We run parcel stations on campuses and housing estates, and couriers now walk or ride the last kilometre to each building.
We want a driverless electric delivery vehicle that takes parcels to the door, where recipients collect them from lockers.

1. Volume: 300 vehicles a year. This is a middle-priced product.
2. Payload: 100 kg of parcels, in at least 600 litres. We need at least six separately locked compartments, with some on each side. Each must take a carton of 400 × 300 × 180 mm.
3. Size: at most 2.5 m long, 1.0 m wide and 1.8 m high. At most 300 kg empty. It must turn round within an 8 m wide road.
4. Drive: 48 V, 2 kW rated. Laden, it reaches at least 15 km/h on the level and never exceeds 25 km/h. It climbs 6 % continuously, and starts, stops and parks on 15 % ramps.
5. Energy: 80 km between charges. Batteries are charged at the station, off the vehicle. A change takes under ten minutes.
6. Ground: it passes 80 mm speed humps laden, without touching.
7. Safety: a touch at either end, a stop button or loss of power must remove drive and stop it within 10 m from full speed on the level.
8. Staff with a key can open every compartment without power.
9. Sensors: a main lidar that sees all round above the body; a small lidar and a radar at each end; cameras on all sides.
10. Environment: outdoors all year, in rain and road spray.
11. Wheels: our stocked 100/60-12 tyres, on hubs with four M12 × 1.5 studs on a 100 mm circle.

The designer's answer:

**What the brief asks of the structure**

I budget 250 kg empty. Adding up the pieces gives nearer 271 kg, so I size for 370 kg laden, about 910 N a wheel. The governing cases are a 3 g bump, the 15 % ramp, steering at standstill and a stop without power.

**1. Lockers above, machinery between the wheels**

The parcels need long, low doors on both sides, so the lockers fill the body above the tyres. Battery and electrics share the space between the axles, behind a hatch on each side. The locker floor dips between the wheels, which gives the lower lockers more height.

A self-supporting locker body would save the frame, but eight doors leave only a 70 mm pillar and narrow rails in its sides. I therefore weld a steel frame and bolt an aluminium locker box onto it.

The main rails are 60 × 40 × 2 S235. With 295 kg sprung over the 1.3 m wheelbase at 3 g, M = 3 × 295 × 9.81 × 1.3 / 8 = 1,410 N m, or 705 N m a rail. At the body-bolt hole the section modulus is 3,740 mm³, so the stress is 189 MPa against 235. The lower frame members help and aren't counted.

**2. One geared motor instead of two hub motors**

Direct hub motors would each have to give 100 N m at peak, and each would need its own large holding brake. One motor through 17:60 and 18:60 gears (11.8:1) needs 18 N m at peak, and a 16 N m spring brake holds both wheels.

- Speed: 3,000 rpm / 11.76 = 255 rpm, or 20 km/h on 420 mm tyres.
- Rated: 6.4 × 11.76 × 0.95 = 71 N m, or 340 N at the ground. Less 54 N of rolling drag, that climbs 7.8 %.
- Peak: 200 N m, or 950 N. A 15 % ramp needs about 590 N with drag.

Motor, gears and a bought differential sit on a live rear axle, which avoids jointed drive shafts. The price is about 10 kg of motor that the springs don't carry. The half shafts are 42CrMo4. Their 15.2 mm neck sees 16 × 100,000 / (π × 15.2³) = 145 MPa at peak torque.

**3. Springs that keep the belly off a hump**

Each front wheel has two tubular wishbones. The rear axle hangs on four links and a lateral rod. Travel is 35 mm each way. The lowest screw heads under the body stand at 131 mm, which leaves 96 mm at full bump.

A front spring gives 34 N/mm × 27 mm = 920 N. At 125/195 of the arm, that supports about 600 N of body at the wheel. The rear axle can also roll 8 degrees and lift a wheel 57 mm, so the beams over the tyres end in tubes only 20 mm deep.

**4. Steering that works at standstill**

With 0.8 grip, a 60 mm contact width and 50 mm of scrub, each tyre resists with 0.8 × 910 × √(60²/8 + 50²) = 40 N m. The rack needs about 900 N straight ahead and 1,200 N at full lock. A 200 W servo with a 16:1 worm gives 1.27 × 16 × 0.7 / 0.0135 = 1,050 N continuously and 3,000 N at peak.

The worm doesn't lock by itself, so the servo has a spring brake. While it has 48 V and CAN, the servo keeps working through a safety stop, so the vehicle can still steer. Without either, that brake holds the wheels where they are.

**5. Two independent ways to stop**

For service braking, an electric cylinder puts 1,500 N on a 19 mm master piston: 5.3 MPa. At a 25 mm caliper piston that gives 2,600 N × 2 × 0.4 × 0.068 = 141 N m a front wheel.

For loss of power, the motor's spring brake gives 16 × 11.76 = 188 N m, or 895 N at the ground. That is 2.4 m/s², and it holds the vehicle on 24 %. Contact strips along both bumpers and the stop button break the same circuit.

Drive controls that fail downhill could let the vehicle run past 25 km/h, so the vehicle board opens that circuit at 22 km/h. It gets the motor's speed from the motor controller and the ground speed from the computer. Either one trips it. A silence of 0.1 s from either must trip it too, but that isn't in the model yet. Coasting down 15 %, the vehicle gains (538 − 54) / 370 = 1.3 m/s², so the spring brake has 0.83 / 1.3 = 0.6 s to grip. If the motor still pushes with its peak 950 N, the vehicle gains (538 − 54 + 950) / 370 = 3.9 m/s². The drive must then drop within 0.1 s, which leaves the brake (0.83 − 0.39) / 1.3 = 0.3 s to grip.

**6. A battery that leaves sideways**

The lockers block access from above, and a pack dropped from below would need a lift. I put it on a drawer that runs out 500 mm to the right and docks on a floating connector. Sixteen 80 Ah iron-phosphate cells give 51.2 × 80 = 4.1 kWh.

The cells alone weigh 30 kg, so two people lift the pack off. They are bonded and welded, so a worn pack is replaced whole.

**7. Doors without outside handles**

Eight doors turn on hidden pivots at their outer ends. A motor latch frees each one and an ejector throws it ajar. One key a side pulls four cables that draw that side's bolts without power. Aluminium skins 2 mm thick are bonded to folded pans, which take the pivots' bushes and the latch bolts.

**8. A mast for the main lidar**

The lidar stands on an aluminium post carried by the front bulkhead, so the thin cover bears no bending. It looks over the roof's rear edge at about 11 degrees down. The first 6 m of ground behind the tail are hidden from it; the tail's lidar, radar and sonar watch that stretch.

**9. Processes for 300 a year**

- Frame: sawn tube and laser-cut brackets, welded and powder-coated. Crush tubes line the through-bolted holes.
- Lockers, battery case and electrical box: 5052 sheet, laser-cut, folded and welded.
- Curved outer panels: vacuum-formed ASA, which needs one-sided tools and draft. Injection tools of this size would be hard to repay.
- Lamp housings and lidar cradles: moulded, since they are small and repeat at 1,200 and 600 a year.
- Wheels: gravity die-cast A356. Gear cases: sand-cast A356, bored after casting.
- Status lenses and plate holder: printed PA12, without tools.

**10. Bought parts and cables**

I buy motor, servo, differential, dampers, ball joints, calipers, cells, latches, sensors and computer. Looms leave the electrical box at sealed sockets and follow the frame. Slack loops reach the axle. Braided brake hoses lie in clips on the main rails.

**Order of assembly**

1. Weld and coat the frame; fit steering, brake unit and front corners.
2. Build the rear axle on the bench, raise it from below and pin its links and dampers.
3. Fit dock, drawer and arch liners.
4. Bolt on the welded locker box; fit latches, release cables, computer and mast post.
5. Fit the electrical box, then plug in the looms.
6. Fit lower panels, bumpers and end panels, then the roof.
7. Hang and shim the doors; bond the hoops and close the mast.
8. Close the electrical box and load the battery; fit hatches, undertray and wheels.

**Service**

- Battery: open the right hatch, draw the bolt, pull the drawer and remove two knobs.
- Electrics: open the left hatch and unscrew the lid.
- Calipers: wheel off, then two screws each, with the hose left on.
- Motor, axle and bumpers unplug without a wire being cut.

**Check against the brief**

1. Volume: met by the processes chosen. Cost: not costed; the parts must be priced, and the buyer asked what middle-priced means in money.
2. Payload and lockers: eight compartments, about 800 litres gross. The tightest door clears 208 mm in height, so the carton passes; it must lie with its long side along the vehicle, for the shut door leaves less than 400 mm of depth. Met for volume, number and carton. Of the 100 kg, the floor is to bear 600 N and the shelves 400 N; their strength isn't shown and must be calculated.
3. Size: 2.25 m over the contact strips, 0.90 m over the arches, 1.59 m high. Met when driving straight. At full lock the front tyres stand about 60 and 75 mm outside their arches, 1.04 m over both: missed there, so narrow gates must be taken straight. The front wheels must sit 25 mm further in on each side (1.04 − 0.05 = 0.99 m); their arms, springs and room at full lock have to be worked out. Mass: 250 kg budgeted, 271 kg by adding the pieces; met on either figure, to be weighed. Turning: the bumper's end sweeps a 3.5 m radius, so 7.0 m of road. Met.
4. Drive: 48 V, 2 kW, 20 km/h, 7.8 % continuous; 15 % at peak torque and on the brake. Met by calculation. Downhill, a fault in the drive controls could take it past 25 km/h, so the vehicle board opens the stop circuit at 22 km/h and the spring brake slows it: to be tested.
5. Range: 80 km allows 51 Wh/km, and rolling takes 15 at the tyre before losses and electronics. To be tested. Battery change: to be timed, with two people.
6. Humps: 96 mm at full bump, on tyres drawn round. Met if they squash by less than 96 − 80 = 16 mm there, which is to be measured laden.
7. Stop: 5.6² / (2 × 2.4) = 6.5 m plus brake delay. Met by calculation on a dry road, to be tested. On the spring brake alone, the rear tyres need 895 / 1,820 = 0.49 grip, and more as weight shifts forward, so the stop on a wet road has to be worked out. The strips feel a touch at bumper height only; one higher up on the panels isn't sensed, so that part is missed. Aprons, lidar cradles and visors, end panels and the white panels beside them must get contact mats in the same circuit, standing proud of lamps, screen and sensors without hiding any of them; their layout has to be worked out.
8. Key release: provided for all eight doors. Met.
9. Sensors: all fitted. Met, with the main lidar's hidden ground behind the tail.
10. Weather: most exposed units and sockets are sealed, and brake cylinder, parking motors, radars and sonars are bought to IP67, since spray reaches them. The battery's dock connector has no stated protection yet, and must be bought sealed against spray. To be tested.
11. Wheels: 12 inch rims on the stated studs. Met.

**What comes next**

The model that follows still lacks the trip on silence and the changes in points 3, 7 and 10. Release waits for all of these, and for the three proofs below.

1. Touch: with the rear wheels off the ground, push against every part of both ends and see that the drive drops out.
2. Overspeed: prove the trip on a closed 15 % descent, laden, with the service brakes ready.
3. Width: redraw the front corners and measure across the tyres at full lock.

design.py (build123d, millimetres) builds the pieces and their assembly, and ends with product, the parts list, where each made piece names the folder of its shop programs. Its other words: bodies: what moves as one, the first standing still; joins: how the copies of a body hold; joints: a tree, each at 0 in the pose drawn; stops: copies that meet at the end of a range; loops: pins that close a linkage; couples: gears, screws, belts and cables; rolls: how it runs on the floor; springs: their two ends; cables: drawn only; order: each copy with the way it comes from, and how far; show: about six seconds of the product at work; along: threaded on before the wire is fixed; bends: pressed aside as the other moves; carries: the load of its use; yearly: how many are made in a year; spec: the ratings, loads, sizes and flows of such a product; drives: what moves each axis; tools: tool points with their payload; harnesses: wires and cables with their ends, holds and runs, cut to length. Part 1 of 7:

FILE: design.py
"""Xiaomanlv, a driverless parcel carrier. x forward, y left, z up; the origin lies on the ground midway between the axles."""

import math
from functools import cache

from build123d import *


# ---------------------------------------------------------------- features
CUT, KEEP = Mode.SUBTRACT, Mode.INTERSECT
X, Y, Z = Vector(1, 0, 0), Vector(0, 1, 0), Vector(0, 0, 1)


def sin(degrees):
    return math.sin(math.radians(degrees))


def cos(degrees):
    return math.cos(math.radians(degrees))


def at(point, z=Z, x=None):
    """A place whose z (and x) point the given ways."""
    return Plane(origin=point, x_dir=x, z_dir=z).location


def ring_of(pcd, count, start=0, centre=(0, 0)):
    return [(centre[0] + pcd / 2 * cos(start + 360 * k / count), centre[1] + pcd / 2 * sin(start + 360 * k / count)) for k in range(count)]


def corners(width, height, centre=(0, 0)):
    return [(centre[0] + a * width / 2, centre[1] + b * height / 2) for a, b in ((-1, -1), (1, -1), (1, 1), (-1, 1))]


def both_sides(half):
    """An outline that is symmetric about its first axis."""
    return [*half, *((p[0], -p[1], *p[2:]) for p in reversed(half))]


def outline(points):
    """A sketch through corners (u, v) or (u, v, radius)."""
    if not isinstance(points, list):
        return points
    edges, ends = [], []
    for before, corner, after in zip([points[-1], *points], points, [*points[1:], points[0]]):
        here = Vector(corner[:2])
        if len(corner) < 3 or not corner[2]:
            ends.append((here, here))
            continue
        a, b = (Vector(before[:2]) - here).normalized(), (Vector(after[:2]) - here).normalized()
        half, radius = a.get_angle(b) / 2, corner[2]
        ends.append((here + a * radius * cos(half) / sin(half), here + b * radius * cos(half) / sin(half)))
        edges.append(Edge.make_three_point_arc(ends[-1][0], here + (a + b).normalized() * radius * (1 / sin(half) - 1), ends[-1][1]))
    edges += [Edge.make_line(p[1], q[0]) for p, q in zip(ends, ends[1:] + ends[:1]) if (p[1] - q[0]).length > 1e-6]
    face = Face(Wire.combine(edges, tol=1e-6)[0])
    return face if face.normal_at().Z > 0 else -face


def oblong(width, height, radius=0, centre=(0, 0)):
    return outline([(*p, radius) for p in corners(width, height, centre)])


def disc(diameter, centre=(0, 0)):
    return Face(Wire.make_circle(diameter / 2, Plane((*centre, 0))))


def across(axis, level):
    """The sketch plane square to an axis: (y, z) for "x", (x, z) for "y", (x, y) for "z"; or a plane of its own."""
    return axis.offset(level) if isinstance(axis, Plane) else {"x": Plane.YZ, "y": Plane.XZ, "z": Plane.XY}[axis].offset(-level if axis == "y" else level)


def pad(axis, start, end, sketch, mode=Mode.ADD, taper=0):
    """Extrudes a sketch from one level to another; a taper narrows it on the way."""
    way = across(axis, end).origin - across(axis, start).origin
    face = across(axis, start) * outline(sketch)
    if taper and face.normal_at().dot(way) < 0:
        face = -face
    return extrude(face, amount=way.length, dir=way.normalized(), taper=taper, mode=mode)


def block(xs, ys, zs, mode=Mode.ADD, radius=0):
    return pad("z", *zs, oblong(abs(xs[1] - xs[0]), abs(ys[1] - ys[0]), radius, (sum(xs) / 2, sum(ys) / 2)), mode)


def bosses(axis, start, end, diameter, centres=((0, 0),), mode=Mode.ADD):
    return pad(axis, start, end, Sketch([disc(diameter, c) for c in centres]), mode)


def holes(axis, start, end, diameter, centres=((0, 0),)):
    return bosses(axis, start, end, diameter, centres, CUT)


def tapped(axis, start, end, size, centres=((0, 0),)):
    """Blind threads, drilled three pitches deeper."""
    holes(axis, start, end + math.copysign(3 * PITCH[size], end - start), TAP_DRILL[size], centres)
    holes(axis, start, end, size, centres)


def turned(profile, mode=Mode.ADD, place=Location()):
    """Revolves corners (radius, z) about z."""
    return revolve(place * (Plane.XZ * outline(profile)), Axis.Z.located(place), mode=mode)


def frustum(axis, start, first, end, second, mode=Mode.ADD):
    return loft([across(axis, start) * outline(first), across(axis, end) * outline(second)], ruled=True, mode=mode)


def fold(sheet, a, b, thickness, angle, flange, radius=None):
    """Bends a flange on the edge a to b of a sheet that lies left of that edge, from 0 to its thickness above the plane; a positive angle folds up.
    The flange is a length or an outline (along the edge from b, away from the bend). Gives the flange's plane."""
    radius = radius or thickness
    start, end = sheet.from_local_coords(b), sheet.from_local_coords(a)
    edge = Plane(start, x_dir=end - start, z_dir=sheet.z_dir)
    length = (end - start).length
    hinge = Axis(start + sheet.z_dir * (thickness + radius if angle > 0 else -radius), edge.x_dir * math.copysign(1, angle))
    revolve(edge.location * (Plane.XZ * oblong(length, thickness, 0, (length / 2, thickness / 2))), hinge, abs(angle))
    turn = Axis((0, 0, 0), hinge.direction)
    plane = Plane(hinge.position + (start - hinge.position).rotate(turn, abs(angle)), x_dir=edge.x_dir, z_dir=sheet.z_dir.rotate(turn, abs(angle)))
    pad(plane, 0, thickness, flange if isinstance(flange, list) else [(0, 0), (length, 0), (length, flange), (0, flange)])
    return plane


def tube_along(path, diameter, wall=0):
    """Sweeps a round tube or rod along a path."""
    section = disc(diameter) - disc(diameter - 2 * wall) if wall else disc(diameter)
    return sweep(Plane(path @ 0, z_dir=path % 0) * section, path)


def mirrored(piece, about=Plane.XZ):
    with BuildPart() as other:
        mirror(piece, about=about)
    return other.part

# ---------------------------------------------------------------- sizes: stance
AXLE_X, WHEEL_Y, WHEEL_R, TYRE_W = 650, 395, 210, 100
SIDES, SIDE_NAMES = (-1, 1), ("right", "left")  # the signs also stand for rear and front
PITCH = {2.5: 0.45, 3: 0.5, 4: 0.7, 5: 0.8, 6: 1, 8: 1.25, 10: 1.5, 12: 1.75, 16: 2}  # ISO 261 coarse
TAP_DRILL = {3: 2.5, 4: 3.3, 5: 4.2, 6: 5, 8: 6.8, 10: 8.5, 16: 14}
WALL, THIN = 2, 1.5  # the usual sheets

# ---------------------------------------------------------------- sizes: skin
SKIN, SEAM, DRAFT, MOULD_DRAFT = 3, 2, 2.5, 1
SIDE_Y, BAND_Y, BAND_RISE, BAND_R = 435, 300, 62, 240  # the white band that runs round the flank
CREASE_X, CREASE_Z, CREASE_R, CREASE_BLEND = 932, 1148, 122, 10
TUCK_Z, TUCK_R, LEAN_Z, LEAN_R = 330, 200, 650, 3000
ROOF_Z, ROOF_X = CREASE_Z + BAND_RISE, 763
WAIST_Z, HEM_Z, CHIN_Z = 613, 170, 203
SILL_Z, SILL_Y, SILL_TOP = 135, 410, 210
ARCH_R, LIP_R, FLARE_R, FLARE_Y = 244, 256, 298, 450
OPENING_X, OPENING_Z, OPENING_R = 745, 1140, 7.5
BELT_LOW, BELT_HIGH, BELT_R = (312, 418), (505, 515), 120  # the seam under the lockers, (x, z)
HATCH_X, DISH, DISH_Z, DISH_DEPTH = 282, (380, 145), 305, 10
LOCK_X, LOCK_Z = 250, 298  # cam lock at one end of a hatch, sonar at the other
POD_BASE, POD_TOP, POD_Y, POD_Z, SIDE_CAMERA_Z = 160, 68, 434, 1200, 1175
MARKER_X, MARKER_Z, CORNER_SONAR_Z = 840, 817, 507
STATUS_X, STATUS_Y = 600, 388
END_RISE, END_CROWN, END_R = 59, 42, 1145  # the black end panels, crowned in plan
END_X = CREASE_X + END_RISE + END_CROWN
SCREEN, SCREEN_AT, SCREEN_LEAN, BEZEL = (304, 198), (994, 995), 16, (372, 280)
SCREEN_SCREWS = (270, 160)
END_CAMERA, STOP_AT, STOP_COLLAR = (978, 1168), (1010, 243, 780), 50
NOTCH_AT, NOTCH_W, NOTCH_FALL, NOTCH_SLOPE = (892, 1179), 72, 23, 20  # the notch in which the tail camera's pod stands
FOOT_BLEND, BROW_BLEND = 3, 10  # round the tail's pods, and over its screen
SEAM_STRIP = 2.8  # sponge in the seams of the upper end panels
SCANNER_Z, TAIL_SONAR_Z = 679, 644
RADAR_X, RADAR_Z, RADAR_POD, RADAR = 1056, 476, (176, 130), (140, 84)
LAMP_Y, LAMP_Z, LAMP = 248, 427, (92, 196)
LAMP_RIBS, LAMP_RIB_PITCH, LAMP_RIB = 11, 12, (48, 2.4, 1.2)
LOW_LIDAR_X, LOW_LIDAR_Z, LOW_LIDAR_D, LOW_LIDAR_H = 1066, 313, 62, 58
RADAR_SCREWS, CRADLE_POSTS = [(s * 52, RADAR_Z) for s in SIDES], [(s * 45, 255) for s in SIDES]
MAST_X, MAST_TOP = 890, 1415
MAST_FOOT_PLAN, MAST_TOP_PLAN = ((752, 222), (880, 212), (974, 118)), ((780, 122), (880, 114), (964, 30))
MAST_LAMP, MAST_LENS_T, MAST_LAMP_Z, MAST_CAMERA_Z = (224, 32), 5, 1328, 1300
SONAR_D, CAMERA_D = 22, 20
ANTENNA_X, ANTENNA_D, ANTENNA_H = 40, 100, 40
ANTENNA_STUD, FEED_PITCH = 32, 11  # three SMA sockets in the stud

# ---------------------------------------------------------------- sizes: frame, all of it
TUBE, TUBE_WALL, RAIL_W, RAIL_WALL, CRUSH_D, CRUSH_WALL = 40, 1.5, 60, 2, 16, 3.5
STAY_TUBE_D, STAY_TUBE_WALL = 10, 2
CRUSH_HOLE, STAY_TUBE_HOLE = CRUSH_D + 0.25, STAY_TUBE_D + 0.2
RAIL_X, RAIL_Y, RAIL_Z, DROP_Z = 920, 160, 400, 185
KEEL_Y, KEEL_Z = 80, 157
BAY_X, BAY_Y, SILL_PLATE, DOCK_PLATE, HANGER_T = 235, 386, 5, 3, 6
DECK_Z, SADDLE_Z = RAIL_Z + TUBE / 2, BELT_HIGH[1] + SEAM  # where the locker floor lies
UNDER_RAIL, OVER_KEEL, BAY_IN, BAY_OUT = RAIL_Z - TUBE / 2, KEEL_Z + TUBE / 2, BAY_X - TUBE / 2, BAY_X + TUBE / 2
CLEVIS_T, CLEVIS_GAP, CLEVIS_H, CLEVIS_W = 3, 30, 30, 34
BODY_BOLT_X, BODY_BOLT_Y, LINER_Y, LINER_W, LINER_SCREW = 40, 280, 366, 130, 14
SADDLE_Y, SADDLE_TIP_L, SADDLE_TIP_H = 300, 90, 20  # over the tyres a saddle beam goes on as a shallow tube
SADDLE_TIP_Y, LINER_Z, LINER_BEND = SADDLE_Y + SADDLE_TIP_L / 2, SADDLE_Z - SADDLE_TIP_H, 224
LINER_ARC, LINER_TIP, LINER_STAY, LINER_STAY_T, TIP_SCREW, FOOT_SCREWS = 60, 95, (55, 36), 3, 40, [(-9, 14), (9, 14)]  # the stay: its middle along the tip, its width
BUMPER_BOLT_Z, UNDERTRAY_SCREW_Y, TRAY_SCREW_Y = (228, 268), (-330, 0, 330), (290, 360)
BUMPER_BOLTS = [(side * RAIL_Y, z) for side in SIDES for z in BUMPER_BOLT_Z]
FLANK_SCREWS, HINGE_SCREWS = [(272, 225), (272, 365)], [(225, 165), (243, 165)]
SIDE_CLIP_X, UNDER_CLIP_X, CLIP_REACH, CLIP_RISE, CLIP_T, HOSE_D = (190, 0, -190), (-400, 540, 740), 12, 4.5, 1.5, 6  # P-clips on the main rails

# ---------------------------------------------------------------- sizes: bumpers
BUMPER_D, BUMPER_WALL, BUMPER_BEND, BUMPER_PLATE = 28, 1.5, 90, 6
# nose of the centre line, radius and half angle of the sweep, straight, angle of the end bend, end straight, height
REAR_BUMPER, FRONT_BUMPER = (1092, 1100, 12, 60, 45, 85, 188), (1100, 3000, 4, 70, 8, 115, 185)
REAR_EDGE, FRONT_EDGE = (8, 20), (24, 24)  # safety edges: how far they stand out, height
EDGE_Y, EDGE_STEM = 190, (10, 18)  # each has its socket on a stem through the tube, left of the bumper's plate
PLATE, PLATE_AT = (160, 106), (1046, 203, 270)  # number plate

# ---------------------------------------------------------------- sizes: wheels
STUD_PCD, HUB_FACE_Y, HUB_PILOT, PAD_T = 100, 404, 56, 14  # 4 x 100 wheel fitting
STUD_D, STUD_PITCH, STUD_L, STUD_SEAT, STUD_HOLE, NUT_SEAT = 12, 1.5, 36, 12.5, 14, 22  # M12 x 1.5 press studs, 60 degree nut seats
BEAD_R, FLANGE_R, WELL_R, RIM_HALF, RIM_WALL, HUMP = 152, 165, 139, 37, 5, 2  # 12 inch tubeless rim
VALVE_Z, VALVE_HOLE, VALVE_SEAT, VALVE_SEAT_R = -3, 11.5, 20, WELL_R - 1.5  # TR412 valve, which snaps into a wall of 4 at most
SPOKES, SPOKE_W, FORK_W, FORK_R, FORK_ANGLE, PAD_R = 8, 15, 9, 92, 30, 66
# hubs and brakes
HUB_Y, HUB_FLANGE_Y, HUB_BARREL, HUB_FLANGE_D = 360, 394, 82, 124
DISC_Y, DISC_T, DISC_D, DISC_BORE, DISC_PCD = 368, 3.8, 170, 54, 68
CARRIER_Y, CARRIER_T = 349, 6  # the plate that carries a caliper
CALIPER_RISE, PISTON_X, CALIPER_SCREWS = 15, 68, [(97, -27), (97, 27)]
CARRIER_X, CARRIER_HALF, CARRIER_NOTCH = 110, 38, 32  # the fork round a caliper's cylinder
TIGHT = 0.011  # a shaft's seat in a turning inner ring, m5
HUB_SEAT = 22 - 0.03  # of a half shaft in its keyed hub, H7/f7
BEARINGS = {"6001": (12, 28, 8, 17.1), "6006": (30, 55, 13, 38), "6201": (12, 32, 10, 18.4), "6203": (17, 40, 12, 24.4), "6205": (25, 52, 15, 33.6), "32005": (25, 47, 15, 35)}
STUB_COLLAR, STUB_NUT_H, BEARING_WASHER = 32, 18, (17, 34, 3)
HUB_NOSE, HUB_SEAL_W, CUP_Z = -3, 7, (5, HUB_FACE_Y - HUB_Y - BEARINGS["32005"][2])  # along a front hub: its inboard end, its seal, where its two cups begin
HUB_SPACER, HUB_SHIM = 8.5, 0.55  # together 0.05 more than lies between the cups: the end play
SPACER_Z = CUP_Z[0] + BEARINGS["32005"][2]
CONE_Z = (CUP_Z[0], SPACER_Z + HUB_SPACER + HUB_SHIM)

# ---------------------------------------------------------------- sizes: suspension and steering
TRAVEL, KINGPIN_Y, PIVOT_Y, PIVOT_X = 35, 325, KEEL_Y + TUBE / 2 + CLEVIS_H, 70
ARM, ARM_Z = KINGPIN_Y - PIVOT_Y, (KEEL_Z, 293)
ARM_D, ARM_WALL, ARM_BEND, ARM_APEX, TIP_T = 20, 2, 50, 160, 8
SLEEVE_D, SLEEVE_L, BUSH_D = 28, 26, 22
BALL_D, BALL_STAND, BALL_SEAT = 18, 22, 25
BALL_SHIFT = ((5, 6), (-7, -6))  # lower and upper ball, forward and outboard: 5 degrees of caster and of inclination, 19 of trail, 50 of scrub
LINK, LINK_Y, LINK_Z, BRACKET_T = 350, 240, (KEEL_Z, 277), 4
LINK_X = -BAY_OUT - CLEVIS_H
DAMPER, DAMPER_TOP, SPRING_SEATS = 260, SADDLE_Z - TUBE - CLEVIS_H, (70, 226)
FRONT_FOOT, REAR_FOOT_Z = (255, KEEL_Z + BRACKET_T / 2 + CLEVIS_H), 195
# wire, outside, active coils, free length: they hold the drawn height at half payload, and are still 4 short of free at full droop
FRONT_SPRING, REAR_SPRING = (7.5, 54, 9, 183), (6.5, 54, 10, 194)
FRONT_STROKE, REAR_STROKE = (22.6, 22.9), (34.3, 33.7)  # bump, droop
SPRING_SPIGOT, BUMP_STOP = 6, (28, 30, 18)  # across, free length, length at full bump
PANHARD_X, PANHARD_Z, PANHARD_T = -622, 322, 8
BAR_D, BAR_RISE, BAR_BACK, BAR_BEND, BAR_END, BAR_LUGS, LUG_T = 12, 22, 60, 30, 256, (92, 240), 10  # stabiliser, along the lower links
STEER_ARM, STEER_ARM_ANGLE, STEER_ARM_T = 90, 10, 10  # gives 30 degrees inside the curve and 24 outside
RACK_X, RACK_Z, RACK_D, RACK_TRAVEL, RACK_HOUSING = 530, 225, 20, 37, 101
RACK_END, RACK_BALL = RACK_HOUSING + RACK_TRAVEL + 2, 14
STEER_MODULE, STEER_TEETH = 1.5, 18
PINION_X = -(RACK_D / 2 - STEER_MODULE + STEER_MODULE * STEER_TEETH / 2)
HOUSING_H, COLUMN, COLUMN_SCREWS, RACK_BOLTS = 60, 80, corners(30, 58, (PINION_X, 0)), corners(2 * KEEL_Y, 42)
SERVO_PILOT, PILOT_H, SERVO_SQUARE, YOKE_D, YOKE_BACK, YOKE_SCREW_L = 50, 3, 10, 14, 16, 25
CROSS_PIN_Z, JOINT_Z, ROD_END, TOE_SETTING, JAM_NUT = 47, (39, 101), 30, 4, 5
BRAKE_X, BRAKE_Z, BRAKE_STROKE, BRAKE_SCREW = 340, 225, 25, 25

# ---------------------------------------------------------------- sizes: rear axle
FIRST_STAGE, FINAL_STAGE = (1.5, 17, 60), (2, 18, 60)  # spur gears: module, pinion, wheel
SPLINE = (1, 18)  # involute spline of the side gears: module, teeth
COUNTER_X = FINAL_STAGE[0] * sum(FINAL_STAGE[1:]) / 2
MOTOR_X = COUNTER_X + FIRST_STAGE[0] * sum(FIRST_STAGE[1:]) / 2
GEAR_W, FIRST_Y, FINAL_Y, BACKLASH = 20, 12, -30, 0.12
CASE_ROOM, CASE_H, CASE_FLANGE, CASE_DRAFT = 40, 58, 12, 2
CASE_SCREWS = [(-86, 0), (-50, -67), (85, -67), (165, -50), (198, 0), (165, 50), (85, 67), (-50, 67)]
OIL_HOLES = [(62, -42), (MOTOR_X, 0), (62, 42)]  # drain, level, breather
CASE_DOWELS, DOWEL_D, DOWEL_SLOT = [(125, 58), (-66, -42)], 5, (7, 8)  # the first dowel's slot in the cover: length, depth
COVER_DOWELS = [Vector(x, -y) for x, y in CASE_DOWELS]
DOWEL_LINE = (COVER_DOWELS[1] - COVER_DOWELS[0]).normalized()
DIFF_D, RING_PCD, MOTOR_PCD, MOTOR_PILOT, MOTOR_D, MOTOR_L, MOTOR_FLANGE, MOTOR_THREAD = 60, 76, 145, 50, 130, 156, 10, 11  # 130 square motor flange, four M8 on 145
MOTOR_SHAFT, MOTOR_SHAFT_END = 12 - 0.01, FIRST_Y + 0.5 - CASE_H  # H7/h6 in the keyed pinion; it ends 0.5 inside, so the end screw clamps the pinion to the shoulder
AXLE_D, AXLE_WALL, AXLE_FLANGE_T, AXLE_PCD, AXLE_END_Y, AXLE_SOCKET = 50, 3, 8, 78, 317, 5

# ---------------------------------------------------------------- sizes: battery and electrics
PACK_X, PACK_Y, PACK_Z, PACK_T, DRAWER = 191, (-372, 77), (182, 354), 2, 500
PACK_FLOOR, PACK_MIDDLE = PACK_Z[0] + PACK_T, sum(PACK_Y) / 2
CELL, CELL_X, CELL_POLE, POLE_H, CELL_GAP, CELL_PAD_T, INSULATOR_T = (173, 48, 133), 91, 63.5, 4, 1, 1.5, 1
CELL_PITCH, END_PLATE_T, END_PLATE_H = CELL[1] + CELL_GAP, 8, 128
SIDE_SHEET_T, STACK_SHIM, ROD_SLEEVE = 0.5, 4, (5.2, 7)
STACK_Y = [PACK_Y[0] + 22 + k * (8 * CELL_PITCH + CELL_GAP + STACK_SHIM) for k in (0, 1)]  # between the end plates
STACK_RODS, STACK_ROD_L, STACK_SCREW_X = [(k * 2 * CELL_X, z) for k in (-1, 0, 1) for z in (212, 288)], 422, (-130, -45, 45, 130)
STACK_SCREWS = [(x, y + s * END_PLATE_T / 2) for s, y in zip(SIDES, STACK_Y) for x in STACK_SCREW_X]
RUNNER, RUNNER_X, RUNNER_Z = (13, 750, 53), 210, 211.5  # thickness, length, height; the face that it is screwed to
RUNNER_SCREW_Y, CARRIAGE_SCREW_Y, RAIL_TAB_Y, RAIL_T = (-350, -120, 120, 350), (-340, -150, 40), (-300, 40, 300), 3
RUNNER_SLOT = (7.5, 5.5)  # for a runner's two outer screws: it takes up the error of their pitch
PACK_LEDGE, PACK_KNOBS = 32, [(s * 90, PACK_Y[0] - 18) for s in SIDES]
PACK_BOLT, PACK_LATCH_SCREWS, HANDLE, LIFT_HANDLE = (PACK_Y[0] - 10, 252), [(150, 271), (176, 271)], (128, 290), (80, 312)
LID_SCREW_X, LID_SCREW_Z, LID_Z, LID_PLAY = 150, 342, PACK_Z[1] + 2, 0.3
DOCK_Y, DOCK_X, DOCK_Z, DOCK_SCREW, DOCK_GAP, DOCK_WINDOW = KEEL_Y + TUBE / 2, 110, 250, 42, 3, (110, 46)  # the contacts mate over 3 to each side of the gap
DOCK_BUFFERS, BMS_AT, VENT_Z = [(s * 150, 208) for s in SIDES], (-100, 250), 312
EBOX_X, EBOX_Y, EBOX_Z, EBOX_RIM, EBOX_RIM_T = 194, (107, BAY_Y + SILL_PLATE), (141, 362), 12, 4
EBOX_IN, EBOX_SCREWS = EBOX_X - WALL, [(224, 210), (224, 325)]
# sealed sockets in the box's sides: side, (y, z), plug, the shell's section (along y, along z, corner), the pitches of its four screws
SOCKETS = {"Phase socket": (-1, (150, 285), "M40 3", (40, 40, 20), (42, 42)), "Rear socket": (-1, (295, 314), "Deutsch 15", (45, 20, 4), (55, 20)),
           "Steering socket": (1, (129, 295), "Deutsch 2", (20, 15, 4), (20, 25)), "Front socket": (1, (163, 295), "Deutsch 18", (20, 52, 4), (20, 62)), "Riser socket": (1, (197, 295), "Deutsch 12", (20, 38, 4), (20, 48))}
SOCKET_OUT, SOCKET_IN, SOCKET_FLANGE, ENCODER_AT, ENCODER_SOCKET = 16, 12, 7.5, (203, 315), (16, 20, 6, 14)
BOX_VENT_AT, BOX_VENT = (360, 314), (16, 22, 8, 8)  # the sealed box breathes through a membrane, high in its rear side
TRAY_T, POWER_TRAY_T, CONTROL_TRAY_Y, CONTROL_TRAY_Z, TRAY_SCREW_Z = 3, 6, 236, 263, 245
POWER_TRAY_Z, FLOOR_SCREWS = EBOX_Z[0] + WALL + POWER_TRAY_T, corners(330, 120, (0, 210))
# units on the trays: middle (x, y), size
INVERTER, CONVERTER, BUFFER = ((-45, 178), (170, 110, 55)), ((-108, 337), (150, 90, 45)), ((95, 332), (177, 98, 94))
FUSE, CONTACTOR, ISOLATOR, KNOB_RISE, KNOB_D = ((25, 355), (90, 40, 45)), ((75, 262), (76, 50, 45)), ((143, 350), (80, 56, 60)), 38, 34
INVERTER_STUDS, POLE_STUDS = [(-55, -30), (-55, 0), (-55, 30), (55, -20), (55, 20)], [(-15, 0), (15, 0)]  # U, V, W, minus, plus
VCU, VCU_AT, BODY_BOARD, BODY_BOARD_AT, BOARD_EDGE, BOARD_T, STANDOFF = (150, 100), (-100, 322), (150, 110), (120, 0), 6, 1.6, 10
COMPUTER, ROUTER = ((0, 880), (260, 190, 80)), ((-125, 1100), (120, 80, 35))  # on the front bulkhead: middle (y, z), size
LAMP_BOARD, LAMP_SCREWS, LAMP_DEPTH, LAMP_SPACER, LAMP_BLEND = (80, 184), [(8, -55), (8, 55)], 12, 2, 1.2
LAMP_GATE = (LAMP[0] / 2 - 0.8, 10, 0.5)  # a rebate in the rim keeps the gate off the apron: its inner side, its width, its top
APRON_HOLE, BOOT_L, LAMP_CABLE_D = 36, 40, 4.6

# ---------------------------------------------------------------- sizes: lockers
DOOR_Y, DOOR_T, DOOR_X, DOOR_TOP, DOOR_SPLIT, DOOR_RAIL, DOOR_SILL = 423, 2, (37, 720), 1122, 782, 12, 33
KEY_Z, BADGE, BADGE_AT = 1063, (172, 78), (630, 595)
# behind the doors
BOX_X, BOX_Y, BOX_TOP, FASCIA_T = 739, 416, 1134, 5
DOOR_PIVOT, PAN_X, PAN_T, PANS = (700, 409), (52, 716), 2, ((665, 180), (955, 290))  # pans: middle, height
DOOR_SWING, DOOR_STOP, HEEL_GAP, SPINE_T = 100, 45, 6, 1.2  # the stop pin stands DOOR_STOP from the pivot
HINGE_Y, HINGE_WEB, HINGE_T, HINGE_PLAY, HINGE_POST, HINGE_POST_T = 356, (346, 382), 4, 0.8, (336, 392), 6
HINGE_SCREW = 19  # from the pan's edge
DOOR_BUSH, THRUST_FLANGE, HINGE_SHIM = (5.03, 6, 3), (10, 0.5), (30, 1)  # bore, seat, length; across, thick; square, thick
HINGE_LIFT = HINGE_PLAY - THRUST_FLANGE[1]  # a door hangs on its upper bush's flange, so all the end play lies below
HINGE_SCREW_Z = [z + HINGE_LIFT + k * (height / 2 - HINGE_SCREW) for z, height in PANS for k in SIDES]
LATCH_Y, LATCH_SCREW, LATCH_FOOT, LATCH_THROW = 406, (388, 28), 8, 10
STAY_H, STAY_FOOT, STAY_RIB, STAY_SCREW = 52, 32, 10, 15
# stays of the end panels: the face that they stand on, y, z
APRON_STAY, WAIST_STAYS, SIDE_STAY, TOP_STAY = (RAIL_X, RAIL_Y, 348), [(BOX_X, 165, z) for z in (580, 650)], (BOX_X, 262, 722), (BOX_X, 262, 1000)
COVER_X, COVER_Y, COVER_T, COVER_SCREW_Y, COVER_SCREW_Z = 46.2, 240, 1.2, 230, (480, 720, 835, 1075)
PULLER_D, PULLER_Y = 34, (373, 409)
LOCK_CABLE, LOOM_Y, DATA_Y, TRUNK_Z = (24, 260), 230, 120, 1165
TRUNKS = ((-DATA_Y, LOOM_Y / 2), (-LOOM_Y, -DATA_Y, DATA_Y, LOOM_Y))  # cable holes of the bulkheads
STOOLS, STOOL_SCREW = corners(600, 420), -15
ROOF_SCREWS = [(x, y + STOOL_SCREW) for x, y in STOOLS]
POST_Z, POST_FOOT, POST_SCREWS = 1060, (84, 146), (56, 122)  # the screws stand close to spine and ceiling
HATCH_PIVOT, HATCH_SWING, FLANK_WEB_X = (402, 140), 112, 304  # an open hatch rests on the ground
HATCH_GAP, HATCH_SEAL, HATCH_SEAL_Z, MAGNET_X, MAGNET_D = 3, (520, 10), 409, 270, 12  # from a shut hatch to its ledge
LOCK_BARREL, LOCK_PLATE = (19, 16), (44, 60, 3)  # standard double-D cam lock: across its thread and its flats


# ---------------------------------------------------------------- the skin, from which the panels are cut
def crease(rise=0, top_slope=0, end_x=0):
    """The flank's crease seen from the side, or a line that runs so far outside it."""
    lean = math.degrees(math.asin((CREASE_Z - CREASE_R - LEAN_Z) / (LEAN_R - CREASE_R)))
    with BuildLine(mode=Mode.PRIVATE) as line:
        tuck = CenterArc((CREASE_X - TUCK_R, TUCK_Z), TUCK_R + rise, -90, 90)
        upright = Line(tuck @ 1, (CREASE_X + rise, LEAN_Z))
        leaning = JernArc(upright @ 1, (0, 1), LEAN_R + rise, lean)
        shoulder = JernArc(leaning @ 1, leaning % 1, CREASE_R + rise, 90 - lean - top_slope)
        Line(shoulder @ 1, shoulder @ 1 + (shoulder % 1) * ((shoulder @ 1).X - end_x) / cos(top_slope))
    return line.wire()


def inside_of(line):
    low, high = sorted((line @ 0, line @ 1), key=lambda p: p.Y)
    return Face(Wire([*line.edges(), Edge.make_line(high, (high.X, low.Y)), Edge.make_line((high.X, low.Y), low)]))


def arch_flare(inset):
    turned([(0, SIDE_Y - inset), (FLARE_R, SIDE_Y - inset), (LIP_R, FLARE_Y - inset, 60 - inset), (0, FLARE_Y - inset)], place=at((AXLE_X, 0, WHEEL_R), Y, -Z))


@cache
def side_body(inset):
    """The front left quarter of the white body: band, flat flank and arch flare, so far inside the outer face."""
    chord = Vector(SIDE_Y - BAND_Y, CREASE_BLEND / 2 - BAND_RISE)
    centre = Vector(BAND_Y, BAND_RISE) + chord / 2 + Vector(chord.Y, -chord.X).normalized() * math.sqrt(BAND_R**2 - chord.length**2 / 4)
    with BuildPart() as body:
        with BuildSketch(Plane((CREASE_X - TUCK_R, 0, TUCK_Z - TUCK_R), x_dir=Y, z_dir=-X)):
            with Locations(centre):
                Circle(BAND_R - inset)
            with Locations((BAND_Y - 20, -40)):
                Rectangle(200, 200, align=Align.MIN, mode=KEEP)
        sweep(path=Plane.XZ * crease())
        pad("y", BAND_Y - 20, FLARE_Y + 5, inside_of(crease(-35)))
        block((0, CREASE_X - TUCK_R + 40), (BAND_Y - 20, FLARE_Y + 5), (SILL_Z - 50, TUCK_Z))
        with BuildPart(mode=KEEP):
            block((0, END_X), (0, SIDE_Y - inset), (SILL_Z - 45, MAST_TOP))
            arch_flare(inset)
        flank = [f for f in body.faces() if f.normal_at().Y > 0.9]
        band = [f for f in body.faces() if 0.1 < f.normal_at().Y < 0.9]
        fillet([e for f in flank for e in f.edges() if any(e in other.edges() for other in band)], CREASE_BLEND - inset)
    return body.part


@cache
def hoop_body(inset):
    """The white hoop over the lockers, with the side camera's pod and the reveal of the opening."""
    slope = math.atan2(POD_Z - CREASE_Z, POD_BASE - POD_TOP)

    def pod(grow):
        foot = POD_BASE + (grow + 20 * math.cos(slope)) / math.sin(slope)
        top = POD_TOP + grow * math.tan(slope / 2)
        return [(-foot, CREASE_Z - 20), (foot, CREASE_Z - 20), (top, POD_Z + grow, 40 + grow), (-top, POD_Z + grow, 40 + grow)]

    with BuildPart() as body:
        add(side_body(inset))
        block((0, END_X), (0, FLARE_Y), (WAIST_Z - 50, MAST_TOP), KEEP)
        mirror(about=Plane.YZ)
        with BuildPart() as bump:
            pad("y", BAND_Y - inset, POD_Y - inset, pod((POD_Y - BAND_Y) * sin(DRAFT) - inset), taper=DRAFT)
            fillet(bump.edges().group_by(Axis.Y)[-1].sort_by(Axis.Z)[1:], 5 - inset)
        pad("y", SIDE_Y, BAND_Y - 25, oblong(2 * (OPENING_X + inset), 2 * (OPENING_Z + inset), OPENING_R + inset), CUT, DRAFT)
        mouth = [e for e in body.edges().filter_by_position(Axis.Y, SIDE_Y - inset - 0.01, SIDE_Y) if abs(e.center().X) < OPENING_X + 5 and WAIST_Z < e.center().Z < OPENING_Z + inset + 0.5]
        fillet(mouth, OPENING_R - inset)
    return body.part


def tuck_sill(inset):
    """Slopes the body between the arches under toward the sill."""
    run = (SIDE_Y - SILL_Y) / (SILL_TOP - SILL_Z)
    y = SIDE_Y - inset * math.hypot(1, run)
    pad("x", -END_X, END_X + 50, [(y + 150 * run, SILL_TOP + 150), (y - 400 * run, SILL_TOP - 400), (y + 150 * run, SILL_TOP - 400)], CUT)


@cache
def flank_body(inset):
    """The flank, turned in along the hatch and under the lockers."""
    def edge(inward):
        x = HATCH_X + SEAM + inward
        return [(x, -120), (x, BELT_LOW[1] - inward, 7 - inward), *belt_line(-inward), (END_X, BELT_HIGH[1] - inward), (END_X, -120)]

    depth = 60
    with BuildPart() as body:
        pad("y", SIDE_Y - inset - depth, SIDE_Y - inset, edge(inset - depth * sin(DRAFT)), taper=DRAFT)
        tuck_sill(inset)
        returns = [f for f in body.faces() if abs(f.normal_at().Y - sin(DRAFT)) < 1e-3 and f.normal_at().X < 0.5]
        fillet([e for f in returns for e in f.edges() if abs((e % 0.5).Y) < 0.5 and e.center().Y > SIDE_Y - depth + 1], 5 - inset)
        arch_flare(inset)
        tuck_sill(inset)
    return body.part


@cache
def hatch_body(inset):
    grow = inset * math.tan(math.radians(18))
    with BuildPart() as body:
        block((-HATCH_X - 50, HATCH_X + 50), (SILL_Y - 40, SIDE_Y - inset), (SILL_Z - 40, BELT_HIGH[1]))
        tuck_sill(inset)
        pad("y", SIDE_Y - inset, SIDE_Y - inset - DISH_DEPTH, oblong(DISH[0] + 2 * grow, DISH[1] + 2 * grow, 62 + grow, (0, DISH_Z)), CUT, 54)
    return body.part


@cache
def end_body(inset):
    """The black nose: its side profile swung about an upright axis. The tail is its twin."""
    pivot = Axis((END_X - END_R, 0, 0), Z)
    with BuildPart() as body:
        profile = Pos(END_CROWN, 0, 0) * (Plane.XZ * inside_of(crease(END_RISE - inset, 2, AXLE_X)))
        revolve(profile.rotate(pivot, -24), pivot, 48)
    return body.part


SCREEN_PLANE = Plane((SCREEN_AT[0], 0, SCREEN_AT[1]), x_dir=Y, z_dir=(cos(SCREEN_LEAN), 0, sin(SCREEN_LEAN)))


def blister(axis, top, depth, size, radius, centre, draft, inset, mode=Mode.ADD):
    """A raised (or, cut, a sunken) field of a formed panel, so far inside the outer face."""
    way = 1 if mode == CUT else -1
    grow = way * inset * math.tan(math.radians(45 - draft / 2)) + depth * math.tan(math.radians(draft))
    with BuildPart(mode=Mode.PRIVATE) as field:
        pad(axis, top - inset + way * depth, top - inset, oblong(size[0] + 2 * grow, size[1] + 2 * grow, radius + grow, centre), taper=draft)
        fillet(field.faces().sort_by(Axis((0, 0, 0), across(axis, 0).z_dir * way))[0].edges(), 6 + way * inset)
    add(field.part, mode=mode)


@cache
def tail_body(inset):
    floor = Plane((NOTCH_AT[0], 0, NOTCH_AT[1]), x_dir=Y, z_dir=(cos(NOTCH_FALL), 0, -sin(NOTCH_FALL)))
    foot, flank = Vector(NOTCH_W / 2 + inset * math.tan(math.radians(NOTCH_SLOPE / 2)), -inset), Vector(cos(NOTCH_SLOPE), sin(NOTCH_SLOPE)) * 80
    camera_pod = ("x", END_CAMERA[0], 145, (42, 40), 12, (0, END_CAMERA[1]), 5, inset)
    with BuildPart() as pod:
        pad(floor, -120, 120, corners(200, 100, (0, -50 - inset)))
        blister(*camera_pod)
        fillet(pod.edges(Select.NEW), FOOT_BLEND + inset)
    with BuildPart() as notch:
        pad(floor, -110, 110, [(s * p.X, p.Y) for s, p in ((-1, foot), (1, foot), (1, foot + flank), (-1, foot + flank))])
        add(pod.part, mode=CUT)
    with BuildPart() as body:
        add(end_body(inset))
        blister(SCREEN_PLANE, 0, 60, BEZEL, 22, (0, -4), 50, inset)
        blister(SCREEN_PLANE, 0, 70, (BEZEL[0] + 10, BEZEL[1] + 10), 26, (0, -36), 62, inset, CUT)
        fillet(body.edges(Select.NEW), BROW_BLEND - inset)
        blister("x", STOP_AT[0], 25, (46, 46), 22, STOP_AT[1:], 25, inset)
        fillet(body.edges(Select.NEW), FOOT_BLEND + inset)
        add(notch.part, mode=CUT)
        blister(*camera_pod)
    return body.part


@cache
def apron_body(inset):
    with BuildPart() as body:
        add(end_body(inset))
        blister("x", RADAR_X, 40, RADAR_POD, 16, (0, RADAR_Z - 4), 25, inset)
    return body.part


def mast_plan(z, inset):
    """The mast's six-sided plan at a height."""
    share = (z - ROOF_Z) / (MAST_TOP - ROOF_Z)
    foot, top = [[Vector(p) for p in both_sides(plan)] for plan in (MAST_FOOT_PLAN, MAST_TOP_PLAN)]
    walls = []
    for k in range(6):
        along = (foot[k] - foot[k - 1]).normalized()
        normal = Vector(-along.Y, along.X)
        drawn_in = normal.dot(foot[k] + foot[k - 1] - top[k] - top[k - 1]) / 2
        walls.append((normal, normal.dot(foot[k]) - share * drawn_in - inset * math.hypot(1, drawn_in / (MAST_TOP - ROOF_Z))))
    return [((c * m.Y - d * n.Y) / n.cross(m).Z, (d * n.X - c * m.X) / n.cross(m).Z, 14 - inset) for (n, c), (m, d) in zip(walls, walls[1:] + walls[:1])]


@cache
def mast_body(inset):
    low = ROOF_Z - 220
    with BuildPart() as body:
        frustum("z", low, mast_plan(low, inset), MAST_TOP - inset, mast_plan(MAST_TOP - inset, inset))
        fillet(body.edges().group_by(Axis.Z)[-1], 8 - inset)
    return body.part


@cache
def nose_body(inset):
    """The nose with the mast that stands on it"""
    with BuildPart() as body:
        add(end_body(inset))
        add(mast_body(inset))
    return body.part


def belt_line(lift=0):
    """The dipped seam under the lockers, from the middle forward, lifted square to itself."""
    back = lift * math.tan(math.atan2(BELT_HIGH[1] - BELT_LOW[1], BELT_HIGH[0] - BELT_LOW[0]) / 2)
    return [(BELT_LOW[0] - back, BELT_LOW[1] + lift, BELT_R - 40 - lift), (BELT_HIGH[0] - back, BELT_HIGH[1] + lift, BELT_R + lift)]


# ---------------------------------------------------------------- formed panels
@cache
def make_left_hoop():
    with BuildPart() as hoop:
        add(hoop_body(0))
        block((-END_X, END_X), (BAND_Y, FLARE_Y), (WAIST_Z + SEAM, MAST_TOP), KEEP)
        add(hoop_body(SKIN), mode=CUT)
        holes("y", SIDE_Y - 10, FLARE_Y, CAMERA_D + 0.5, [(0, SIDE_CAMERA_Z)])
        holes("y", BAND_Y, FLARE_Y, 16.5, [(MARKER_X, MARKER_Z)])
        holes("z", CREASE_Z + 10, ROOF_Z, 12, [(STATUS_X, STATUS_Y)])
        for e in SIDES:
            holes("x", e * BOX_X, e * (OPENING_X + 5), 12, [(HINGE_Y, z) for z in HINGE_SCREW_Z])  # a key reaches the hinges' screws through these
    return hoop.part


def make_right_hoop():
    return mirrored(make_left_hoop())


@cache
def lower_corner(sonar):
    with BuildPart() as corner:
        add(side_body(0))
        x = AXLE_X + SEAM / 2
        pad("y", BAND_Y, FLARE_Y + 5, [(x, HEM_Z), (END_X, HEM_Z), (END_X, WAIST_Z), (OPENING_X, WAIST_Z), (OPENING_X, BELT_HIGH[1], OPENING_R), (x, BELT_HIGH[1])], KEEP)
        add(side_body(SKIN), mode=CUT)
        holes("y", 0, FLARE_Y + 5, 2 * ARCH_R, [(AXLE_X, WHEEL_R)])
        if sonar:
            holes("y", SIDE_Y - 10, FLARE_Y, SONAR_D + 0.5, [(MARKER_X, CORNER_SONAR_Z)])
    return corner.part


def make_front_left_corner():
    return lower_corner(True)


def make_front_right_corner():
    return mirrored(lower_corner(True))


def make_rear_right_corner():
    return lower_corner(False)


def make_rear_left_corner():
    return mirrored(lower_corner(False))


@cache
def make_flank_a():
    """Front left and rear right."""
    with BuildPart() as flank:
        add(flank_body(0))
        block((0, AXLE_X - SEAM / 2), (SILL_Y - 3.5, FLARE_Y + 5), (SILL_Z, WAIST_Z), KEEP)
        add(flank_body(SKIN), mode=CUT)
        holes("y", 0, FLARE_Y + 5, 2 * ARCH_R, [(AXLE_X, WHEEL_R)])
    return flank.part


@cache
def make_flank_b():
    return mirrored(make_flank_a())


@cache
def make_hatch():
    with BuildPart() as hatch:
        add(hatch_body(0))
        block((-HATCH_X, HATCH_X), (0, FLARE_Y), (SILL_Z, BELT_LOW[1]), KEEP)
        add(hatch_body(SKIN), mode=CUT)
        holes("y", BAND_Y, FLARE_Y, 19.5, [(LOCK_X, LOCK_Z)])
        holes("y", BAND_Y, FLARE_Y, 32, [(-LOCK_X, LOCK_Z)])
    return hatch.part


def make_tail_panel():
    with BuildPart() as panel:
        add(tail_body(0))
        block((ROOF_X + SEAM, END_X + 50), (SEAM - BAND_Y, BAND_Y - SEAM), (WAIST_Z + SEAM, MAST_TOP), KEEP)
        add(tail_body(SKIN), mode=CUT)
        holes(SCREEN_PLANE, -5, 1, 45)
        holes(SCREEN_PLANE, -5, 1, 4.5, corners(*SCREEN_SCREWS))
        holes("x", CREASE_X, END_X + 50, CAMERA_D + 0.5, [(0, END_CAMERA[1]), (0, SCANNER_Z)])
        holes("x", CREASE_X, END_X + 50, SONAR_D + 0.5, [STOP_AT[1:], (0, TAIL_SONAR_Z)])  # 22.5: IEC 60947 panel hole
    return panel.part


def make_nose_panel():
    with BuildPart() as panel:
        add(nose_body(0))
        block((ROOF_X + SEAM, END_X + 50), (SEAM - BAND_Y, BAND_Y - SEAM), (WAIST_Z + SEAM, ROOF_Z), KEEP)
        add(nose_body(SKIN), mode=CUT)
    return panel.part


@cache
def make_apron():
    """The lower black panel of nose and tail."""
    with BuildPart() as panel:
        add(apron_body(0))
        block((ROOF_X, END_X + 50), (SEAM - BAND_Y, BAND_Y - SEAM), (CHIN_Z, WAIST_Z), KEEP)
        add(apron_body(SKIN), mode=CUT)
        holes("x", CREASE_X, END_X + 50, APRON_HOLE, [(0, RADAR_Z), (0, LOW_LIDAR_Z + LOW_LIDAR_H / 2)])
        holes("x", CREASE_X, END_X + 50, 4.5, RADAR_SCREWS)
        holes("x", CREASE_X, END_X + 50, 18, CRADLE_POSTS)
        for s in SIDES:
            holes(on_end(s * LAMP_Y, LAMP_Z), -5, 1, APRON_HOLE)
            holes(on_end(s * LAMP_Y, LAMP_Z), -5, 1, 3.4, LAMP_SCREWS)
    return panel.part


@cache
def seam_strip():
    """Closes the seam between an upper end panel and a hoop, squeezed to the seam's width."""
    with BuildPart() as edge:
        add(end_body(0))
        block((ROOF_X + SEAM + 2, END_X), (0, BAND_Y - SEAM), (WAIST_Z + SEAM, MAST_TOP), KEEP)
        add(end_body(SKIN), mode=CUT)
    with BuildPart() as strip:
        extrude(Pos(0, SEAM - BAND_Y) * edge.faces().sort_by(Axis.Y)[-1], SEAM_STRIP / 2, both=True)
    return strip.part


def mast_wall(z, front):
    """The outer face of the mast's front or rear wall at a height."""
    low, high = [Vector(mast_plan(h, 0)[2 if front else 0][0], 0, h) for h in (z, z + 1)]
    way = Y if front else -Y
    return Plane(low, x_dir=way, z_dir=way.cross(high - low))


PEDESTAL_SCREWS, LIDAR_CABLE, LIDAR_HOLE = ring_of(114, 4, 45, (MAST_X, 0)), (MAST_X - 34, 0), 22


def make_mast_cover():
    with BuildPart() as cover:
        add(mast_body(0))
        block((0, END_X), (-BAND_Y, BAND_Y), (ROOF_Z + SEAM, MAST_TOP + 1), KEEP)
        add(mast_body(SKIN), mode=CUT)
        holes("z", MAST_TOP - 5, MAST_TOP, 5, PEDESTAL_SCREWS)
        holes("z", MAST_TOP - 5, MAST_TOP, LIDAR_HOLE, [LIDAR_CABLE])
        holes(mast_wall(MAST_LAMP_Z, False), -5, 1, 16.5)
        holes(mast_wall(MAST_CAMERA_Z, True), -5, 1, CAMERA_D + 0.5)
    return cover.part


# ---------------------------------------------------------------- standard parts
ACROSS_FLATS = {4: 7, 5: 8, 6: 10, 8: 13, 10: 16, 12: 18, 16: 24}


def hexagon(flats):
    return ring_of(flats / cos(30), 6)


@cache
def screw(standard, size, length):
    """The origin lies under the head; the shank points down."""
    with BuildPart() as part:
        if standard == "ISO4017":
            pad("z", 0, {8: 5.3, 10: 6.4}[size], hexagon(ACROSS_FLATS[size]))
        elif standard == "ISO4762":
            head, key = {3: (5.5, 2.5), 4: (7, 3), 5: (8.5, 4), 6: (10, 5), 8: (13, 6), 10: (16, 8)}[size]
            bosses("z", 0, size, head)
            pad("z", 0.45 * size, size, hexagon(key), CUT)
        else:
            height = size * (0.55 if standard == "ISO7380" else 0.8)
            head = {6: 10.5, 8: 14}.get(size, 1.87 * size)
            turned([(0, 0), (head / 2, 0), (head / 2, 0.3 * height), (0.3 * head, height), (0, height)])
            pad("z", 0.4 * height, height, hexagon(0.6 * size), CUT)
        bosses("z", -length, 0, size)
    return part.part


@cache
def lock_nut(size):
    steel, whole = {4: (3.2, 5), 5: (4.7, 6.2), 8: (6.8, 9.2), 10: (8.4, 11.4), 12: (10.8, 14.4), 16: (14.8, 19.6)}[size]
    with BuildPart() as nut:
        pad("z", 0, steel, hexagon(ACROSS_FLATS[size]))
        bosses("z", steel, whole, 0.9 * ACROSS_FLATS[size])
        holes("z", 0, whole, size)
    return nut.part


CLINCH_HOLE = {4: 5.4, 5: 6.4, 6: 8.75}


@cache
def clinch_nut(size):
    body, height = {4: (7.9, 2), 5: (8.7, 2), 6: (11, 4)}[size]
    with BuildPart() as nut:
        turned([(size / 2, -0.9), (CLINCH_HOLE[size] / 2, -0.9), (CLINCH_HOLE[size] / 2, 0), (body / 2, 0), (body / 2, height), (size / 2, height)])
    return nut.part


@cache
def blind_nut(size):
    """A self-clinching nut with a closed end."""
    body, shank = {4: 8, 5: 8.8, 6: 11.1}[size] / 2, CLINCH_HOLE[size] / 2 + 0.02
    with BuildPart() as nut:
        turned([(size / 2, -1.4), (shank, -1.4), (shank, 0), (body, 0), (body, 10), (0, 10), (0, 9), (size / 2, 9)])
    return nut.part


@cache
def ring(bore, outside, length):
    """Washers, pins, standoffs, seals and plain bushes."""
    with BuildPart() as part:
        turned([(bore / 2, 0), (outside / 2, 0), (outside / 2, length), (bore / 2, length)])
    return part.part


def inner_ring(number):
    bore, _, width, shoulder = BEARINGS[number]
    return ring(bore, shoulder, width)


@cache
def outer_ring(number):
    _, outside, width, shoulder = BEARINGS[number]
    a, b, c = shoulder / 2 + 0.1, outside / 2 - 3, outside / 2
    with BuildPart() as part:
        turned([(a, 0.3), (b, 0.3), (b, 0), (c, 0), (c, width), (b, width), (b, width - 0.3), (a, width - 0.3)])
    return part.part


def slot(length, width, centre=(0, 0)):
    return oblong(width, length, width / 2, centre)


@cache
def key(size, length):
    """DIN 6885 A; it lies along z, from x = 0 outward."""
    with BuildPart() as part:
        pad("x", 0, size, slot(length, size))
    return part.part


HUB_KEYWAY, WHEEL_KEYWAY, PINION_KEYWAY = (6, 13.8), (5, 10.8), (4, 7.8)  # DIN 6885: width, and depth from the axis


def keyway(size, start, end):
    block((0, size[1]), (-size[0] / 2, size[0] / 2), (start, end), CUT)


@cache
def grommet(hole, sheet):
    a, b, c = hole / 2 - 2, hole / 2, hole / 2 + 2
    with BuildPart() as part:
        turned([(a, -2), (c, -2), (c, 0), (b, 0), (b, sheet), (c, sheet), (c, sheet + 2), (a, sheet + 2)])
    return part.part


def teeth(module, count, backlash=BACKLASH, grow=0):
    """A 20 degree involute wheel with a tooth on +x."""
    pitch, base = module * count / 2, module * count / 2 * cos(20)
    root, tip = pitch - 1.25 * module + grow, pitch + module + grow
    involute = lambda r: math.sqrt(max(r / base, 1) ** 2 - 1) - math.acos(min(base / r, 1))
    half = lambda r: math.degrees((math.pi * module / 2 - backlash) / (2 * pitch) + involute(pitch) - involute(r))
    point = lambda r, k, side: Vector(r, 0).rotate(Axis.Z, 360 * k / count + side * half(r))
    foot, edges = max(root, base), []
    for k in range(count):
        for side in SIDES:
            edges.append(Edge.make_three_point_arc(*(point(r, k, side) for r in (foot, (foot + tip) / 2, tip))))
            edges += [Edge.make_line(point(root, k, side), point(foot, k, side))] if foot > root else []
        edges += [Edge.make_line(point(tip, k, -1), point(tip, k, 1)), Edge.make_line(point(root, k, 1), point(root, k + 1, -1))]
    return Face(Wire.combine(edges, tol=1e-6)[0])


# ---------------------------------------------------------------- frame; tubes lie along x about their middle
def box_tube(length, width=TUBE, height=TUBE, wall=TUBE_WALL):
    pad("x", -length / 2, length / 2, oblong(width, height, 2 * wall) - oblong(width - 2 * wall, height - 2 * wall, wall))

@cache
def plain_tube(length):
    with BuildPart() as tube:
        box_tube(length)
        holes("z", 0, TUBE, 4)  # vent
    return tube.part


@cache
def make_main_rail():
    with BuildPart() as rail:
        box_tube(2 * RAIL_X, RAIL_W, TUBE, RAIL_WALL)
        holes("z", -TUBE, TUBE, CRUSH_HOLE, [(BODY_BOLT_X, 0)])
        holes("y", -RAIL_W, RAIL_W, 3.8, [(x, 0) for x in SIDE_CLIP_X])
        holes("z", -TUBE, 0, 3.8, [(x, 0) for x in UNDER_CLIP_X])
    return rail.part


def make_crush_tube():
    """Keeps a bolt from squashing a box tube."""
    return ring(CRUSH_D - 2 * CRUSH_WALL, CRUSH_D, TUBE)


@cache
def make_stay_tube():
    """Keeps an apron's screw from squashing the drop post."""
    return ring(STAY_TUBE_D - 2 * STAY_TUBE_WALL, STAY_TUBE_D, TUBE)


def make_cross_member():
    return plain_tube(2 * RAIL_Y - RAIL_W)


@cache
def make_bay_beam():
    with BuildPart() as beam:
        box_tube(2 * BAY_Y)
        holes("z", -TUBE, 0, 3.8, [(y, 0) for y in UNDERTRAY_SCREW_Y])
        holes("z", 0, TUBE, 3.8, [(s * LINER_Y, 0) for s in SIDES])
        holes("z", 0, TUBE, 5, [(y, 0) for y in RAIL_TAB_Y])
    return beam.part


def make_bay_post():
    return plain_tube(UNDER_RAIL - TUBE - OVER_KEEL)


def make_stringer():
    return plain_tube(2 * BAY_IN)


NOSE_END = AXLE_X + PIVOT_X + TUBE / 2 + 5


def make_nose_rail():
    return plain_tube(NOSE_END - BAY_OUT)


@cache
def make_upright():
    with BuildPart() as post:
        box_tube(UNDER_RAIL - OVER_KEEL)
        holes("z", -TUBE, TUBE, CRUSH_HOLE, [(RACK_Z + z - (UNDER_RAIL + OVER_KEEL) / 2, 0) for _, z in RACK_BOLTS[1:3]])
    return post.part


@cache
def make_drop_post():
    """z points to the bumper. Both sides have pilot holes for a liner stay's screws, so one post serves left and right."""
    middle, pilots = (UNDER_RAIL + DROP_Z) / 2, [(LINER_STAYS[-1] * Pos(x, 0, z)).position for x, z in FOOT_SCREWS]
    with BuildPart() as post:
        box_tube(UNDER_RAIL - DROP_Z)
        holes("z", -TUBE, TUBE, CRUSH_HOLE, [(z - middle, 0) for z in BUMPER_BOLT_Z])
        holes("z", -TUBE, TUBE, STAY_TUBE_HOLE, [(APRON_STAY[2] + k * STAY_SCREW - middle, 0) for k in SIDES])
        holes("y", -TUBE, TUBE, 3.8, [(p.Z - middle, p.X - RAIL_X + TUBE / 2) for p in pilots])
    return post.part


def make_saddle_post():
    return plain_tube(SADDLE_Z - TUBE - DECK_Z)


@cache
def make_saddle_beam():
    with BuildPart() as beam:
        box_tube(2 * SADDLE_Y)
        holes("z", -TUBE, TUBE, CRUSH_HOLE, [(s * BODY_BOLT_Y, 0) for s in SIDES])
    return beam.part


@cache
def make_saddle_tip():
    """Butts on a saddle beam's end, flush on top, and carries an arch liner; a tyre of the rolling axle rises under it. x points outboard."""
    with BuildPart() as tip:
        box_tube(SADDLE_TIP_L, height=SADDLE_TIP_H)
        holes("z", -SADDLE_TIP_H, 0, 3.8, [(LINER_Y - SADDLE_TIP_Y + k * LINER_SCREW, 0) for k in SIDES])
    return tip.part


@cache
def make_clevis():
    """It stands on z = 0, its bolt along x."""
    a, b, c, d = corners(CLEVIS_GAP - 2 * CLEVIS_T, CLEVIS_W)
    leg = CLEVIS_H + CLEVIS_W / 2 - 2 * CLEVIS_T
    with BuildPart() as clevis:
        pad("z", 0, CLEVIS_T, [a, b, c, d])
        for edge in ((b, c), (d, a)):
            fold(Plane.XY, *edge, CLEVIS_T, 90, [(0, 0), (CLEVIS_W, 0), (CLEVIS_W, leg, 16), (0, leg, 16)])
        holes("x", -TUBE, TUBE, 10.3, [(0, CLEVIS_H)])
    return clevis.part


@cache
def make_sill_plate():
    """Closes the ends of two bay beams; carries a flank, a hatch hinge and a sonar, holds the electrical box, and keeps the drawer's bolt."""
    with BuildPart() as plate:
        pad("y", -SILL_PLATE / 2, SILL_PLATE / 2, [(BAY_IN, OVER_KEEL - TUBE), (BAY_OUT + 6, OVER_KEEL - TUBE, 4), (FLANK_WEB_X, 205, 10), (FLANK_WEB_X, UNDER_RAIL + 6, 6), (BAY_IN, UNDER_RAIL + 6, 4)])
        holes("y", -SILL_PLATE, SILL_PLATE, 5, FLANK_SCREWS + HINGE_SCREWS + EBOX_SCREWS)
        holes("y", -SILL_PLATE, SILL_PLATE, SONAR_D + 0.5, [(LOCK_X, LOCK_Z)])
    return plate.part


@cache
def make_lidar_hanger():
    (_, z), (y, _) = CRADLE_POSTS
    with BuildPart() as plate:
        pad("x", 0, HANGER_T, [(-y - 15, z - 15, 12), (y + 15, z - 15, 12), (y + 15, z + 15, 12), (25, z + 50, 20), (25, RAIL_Z + 10, 3), (-25, RAIL_Z + 10, 3), (-25, z + 50, 20), (-y - 15, z + 15, 12)])
        holes("x", 0, HANGER_T, 6.6, CRADLE_POSTS)
    return plate.part


def make_brake_bracket():
    t, rise = BRACKET_T, BRAKE_Z - OVER_KEEL
    a, b, c, d = corners(84, KEEL_Y + 10 - 2 * t, (0, (KEEL_Y + 10 + 2 * t) / 2))
    with BuildPart() as bracket:
        pad("z", 0, t, [a, b, (*c, 5), (*d, 5)])
        fold(Plane.XY, a, b, t, 90, [(0, 0), (84, 0), (84, rise + 22, 12), (0, rise + 22, 12)])
        holes("y", 0, t, 20, [(0, rise)])
        holes("y", 0, t, 9, [(s * BRAKE_SCREW, rise) for s in SIDES])
    return bracket.part


@cache
def make_drawer_rail():
    """Carries a runner. Its slotted feet are screwed down with the tray between the runners, which takes up the frame's error."""
    t, half, foot = RAIL_T, RUNNER[1] / 2, 50
    low, top, reach = OVER_KEEL + 2 * t, RUNNER_Z + RUNNER[2] / 2, BAY_OUT - RUNNER_X - 2 * t - 4
    edge = [p for y in RAIL_TAB_Y for p in ((y - foot / 2 - 4, low + 4), (y - foot / 2, low), (y + foot / 2, low), (y + foot / 2 + 4, low + 4))]
    with BuildPart() as rail:
        pad("x", RUNNER_X, RUNNER_X + t, [(-half, low + 4, 5), *edge, (half, low + 4, 5), (half, top, 5), (-half, top, 5)])
        for y in RAIL_TAB_Y:
            fold(across("x", RUNNER_X), (y - foot / 2, low), (y + foot / 2, low), t, 90, [(0, 0), (foot, 0), (foot, reach, 6), (0, reach, 6)])
            pad("z", OVER_KEEL, OVER_KEEL + t, oblong(11, 7, 3.5, (BAY_X, y)), CUT)
        holes("x", RUNNER_X, RUNNER_X + t, 5.5, [(y, RUNNER_Z) for y in RUNNER_SCREW_Y[1:-1]])
        for y in (RUNNER_SCREW_Y[0], RUNNER_SCREW_Y[-1]):
            pad("x", RUNNER_X, RUNNER_X + t, oblong(*RUNNER_SLOT, RUNNER_SLOT[1] / 2, (y, RUNNER_Z)), CUT)
    return rail.part
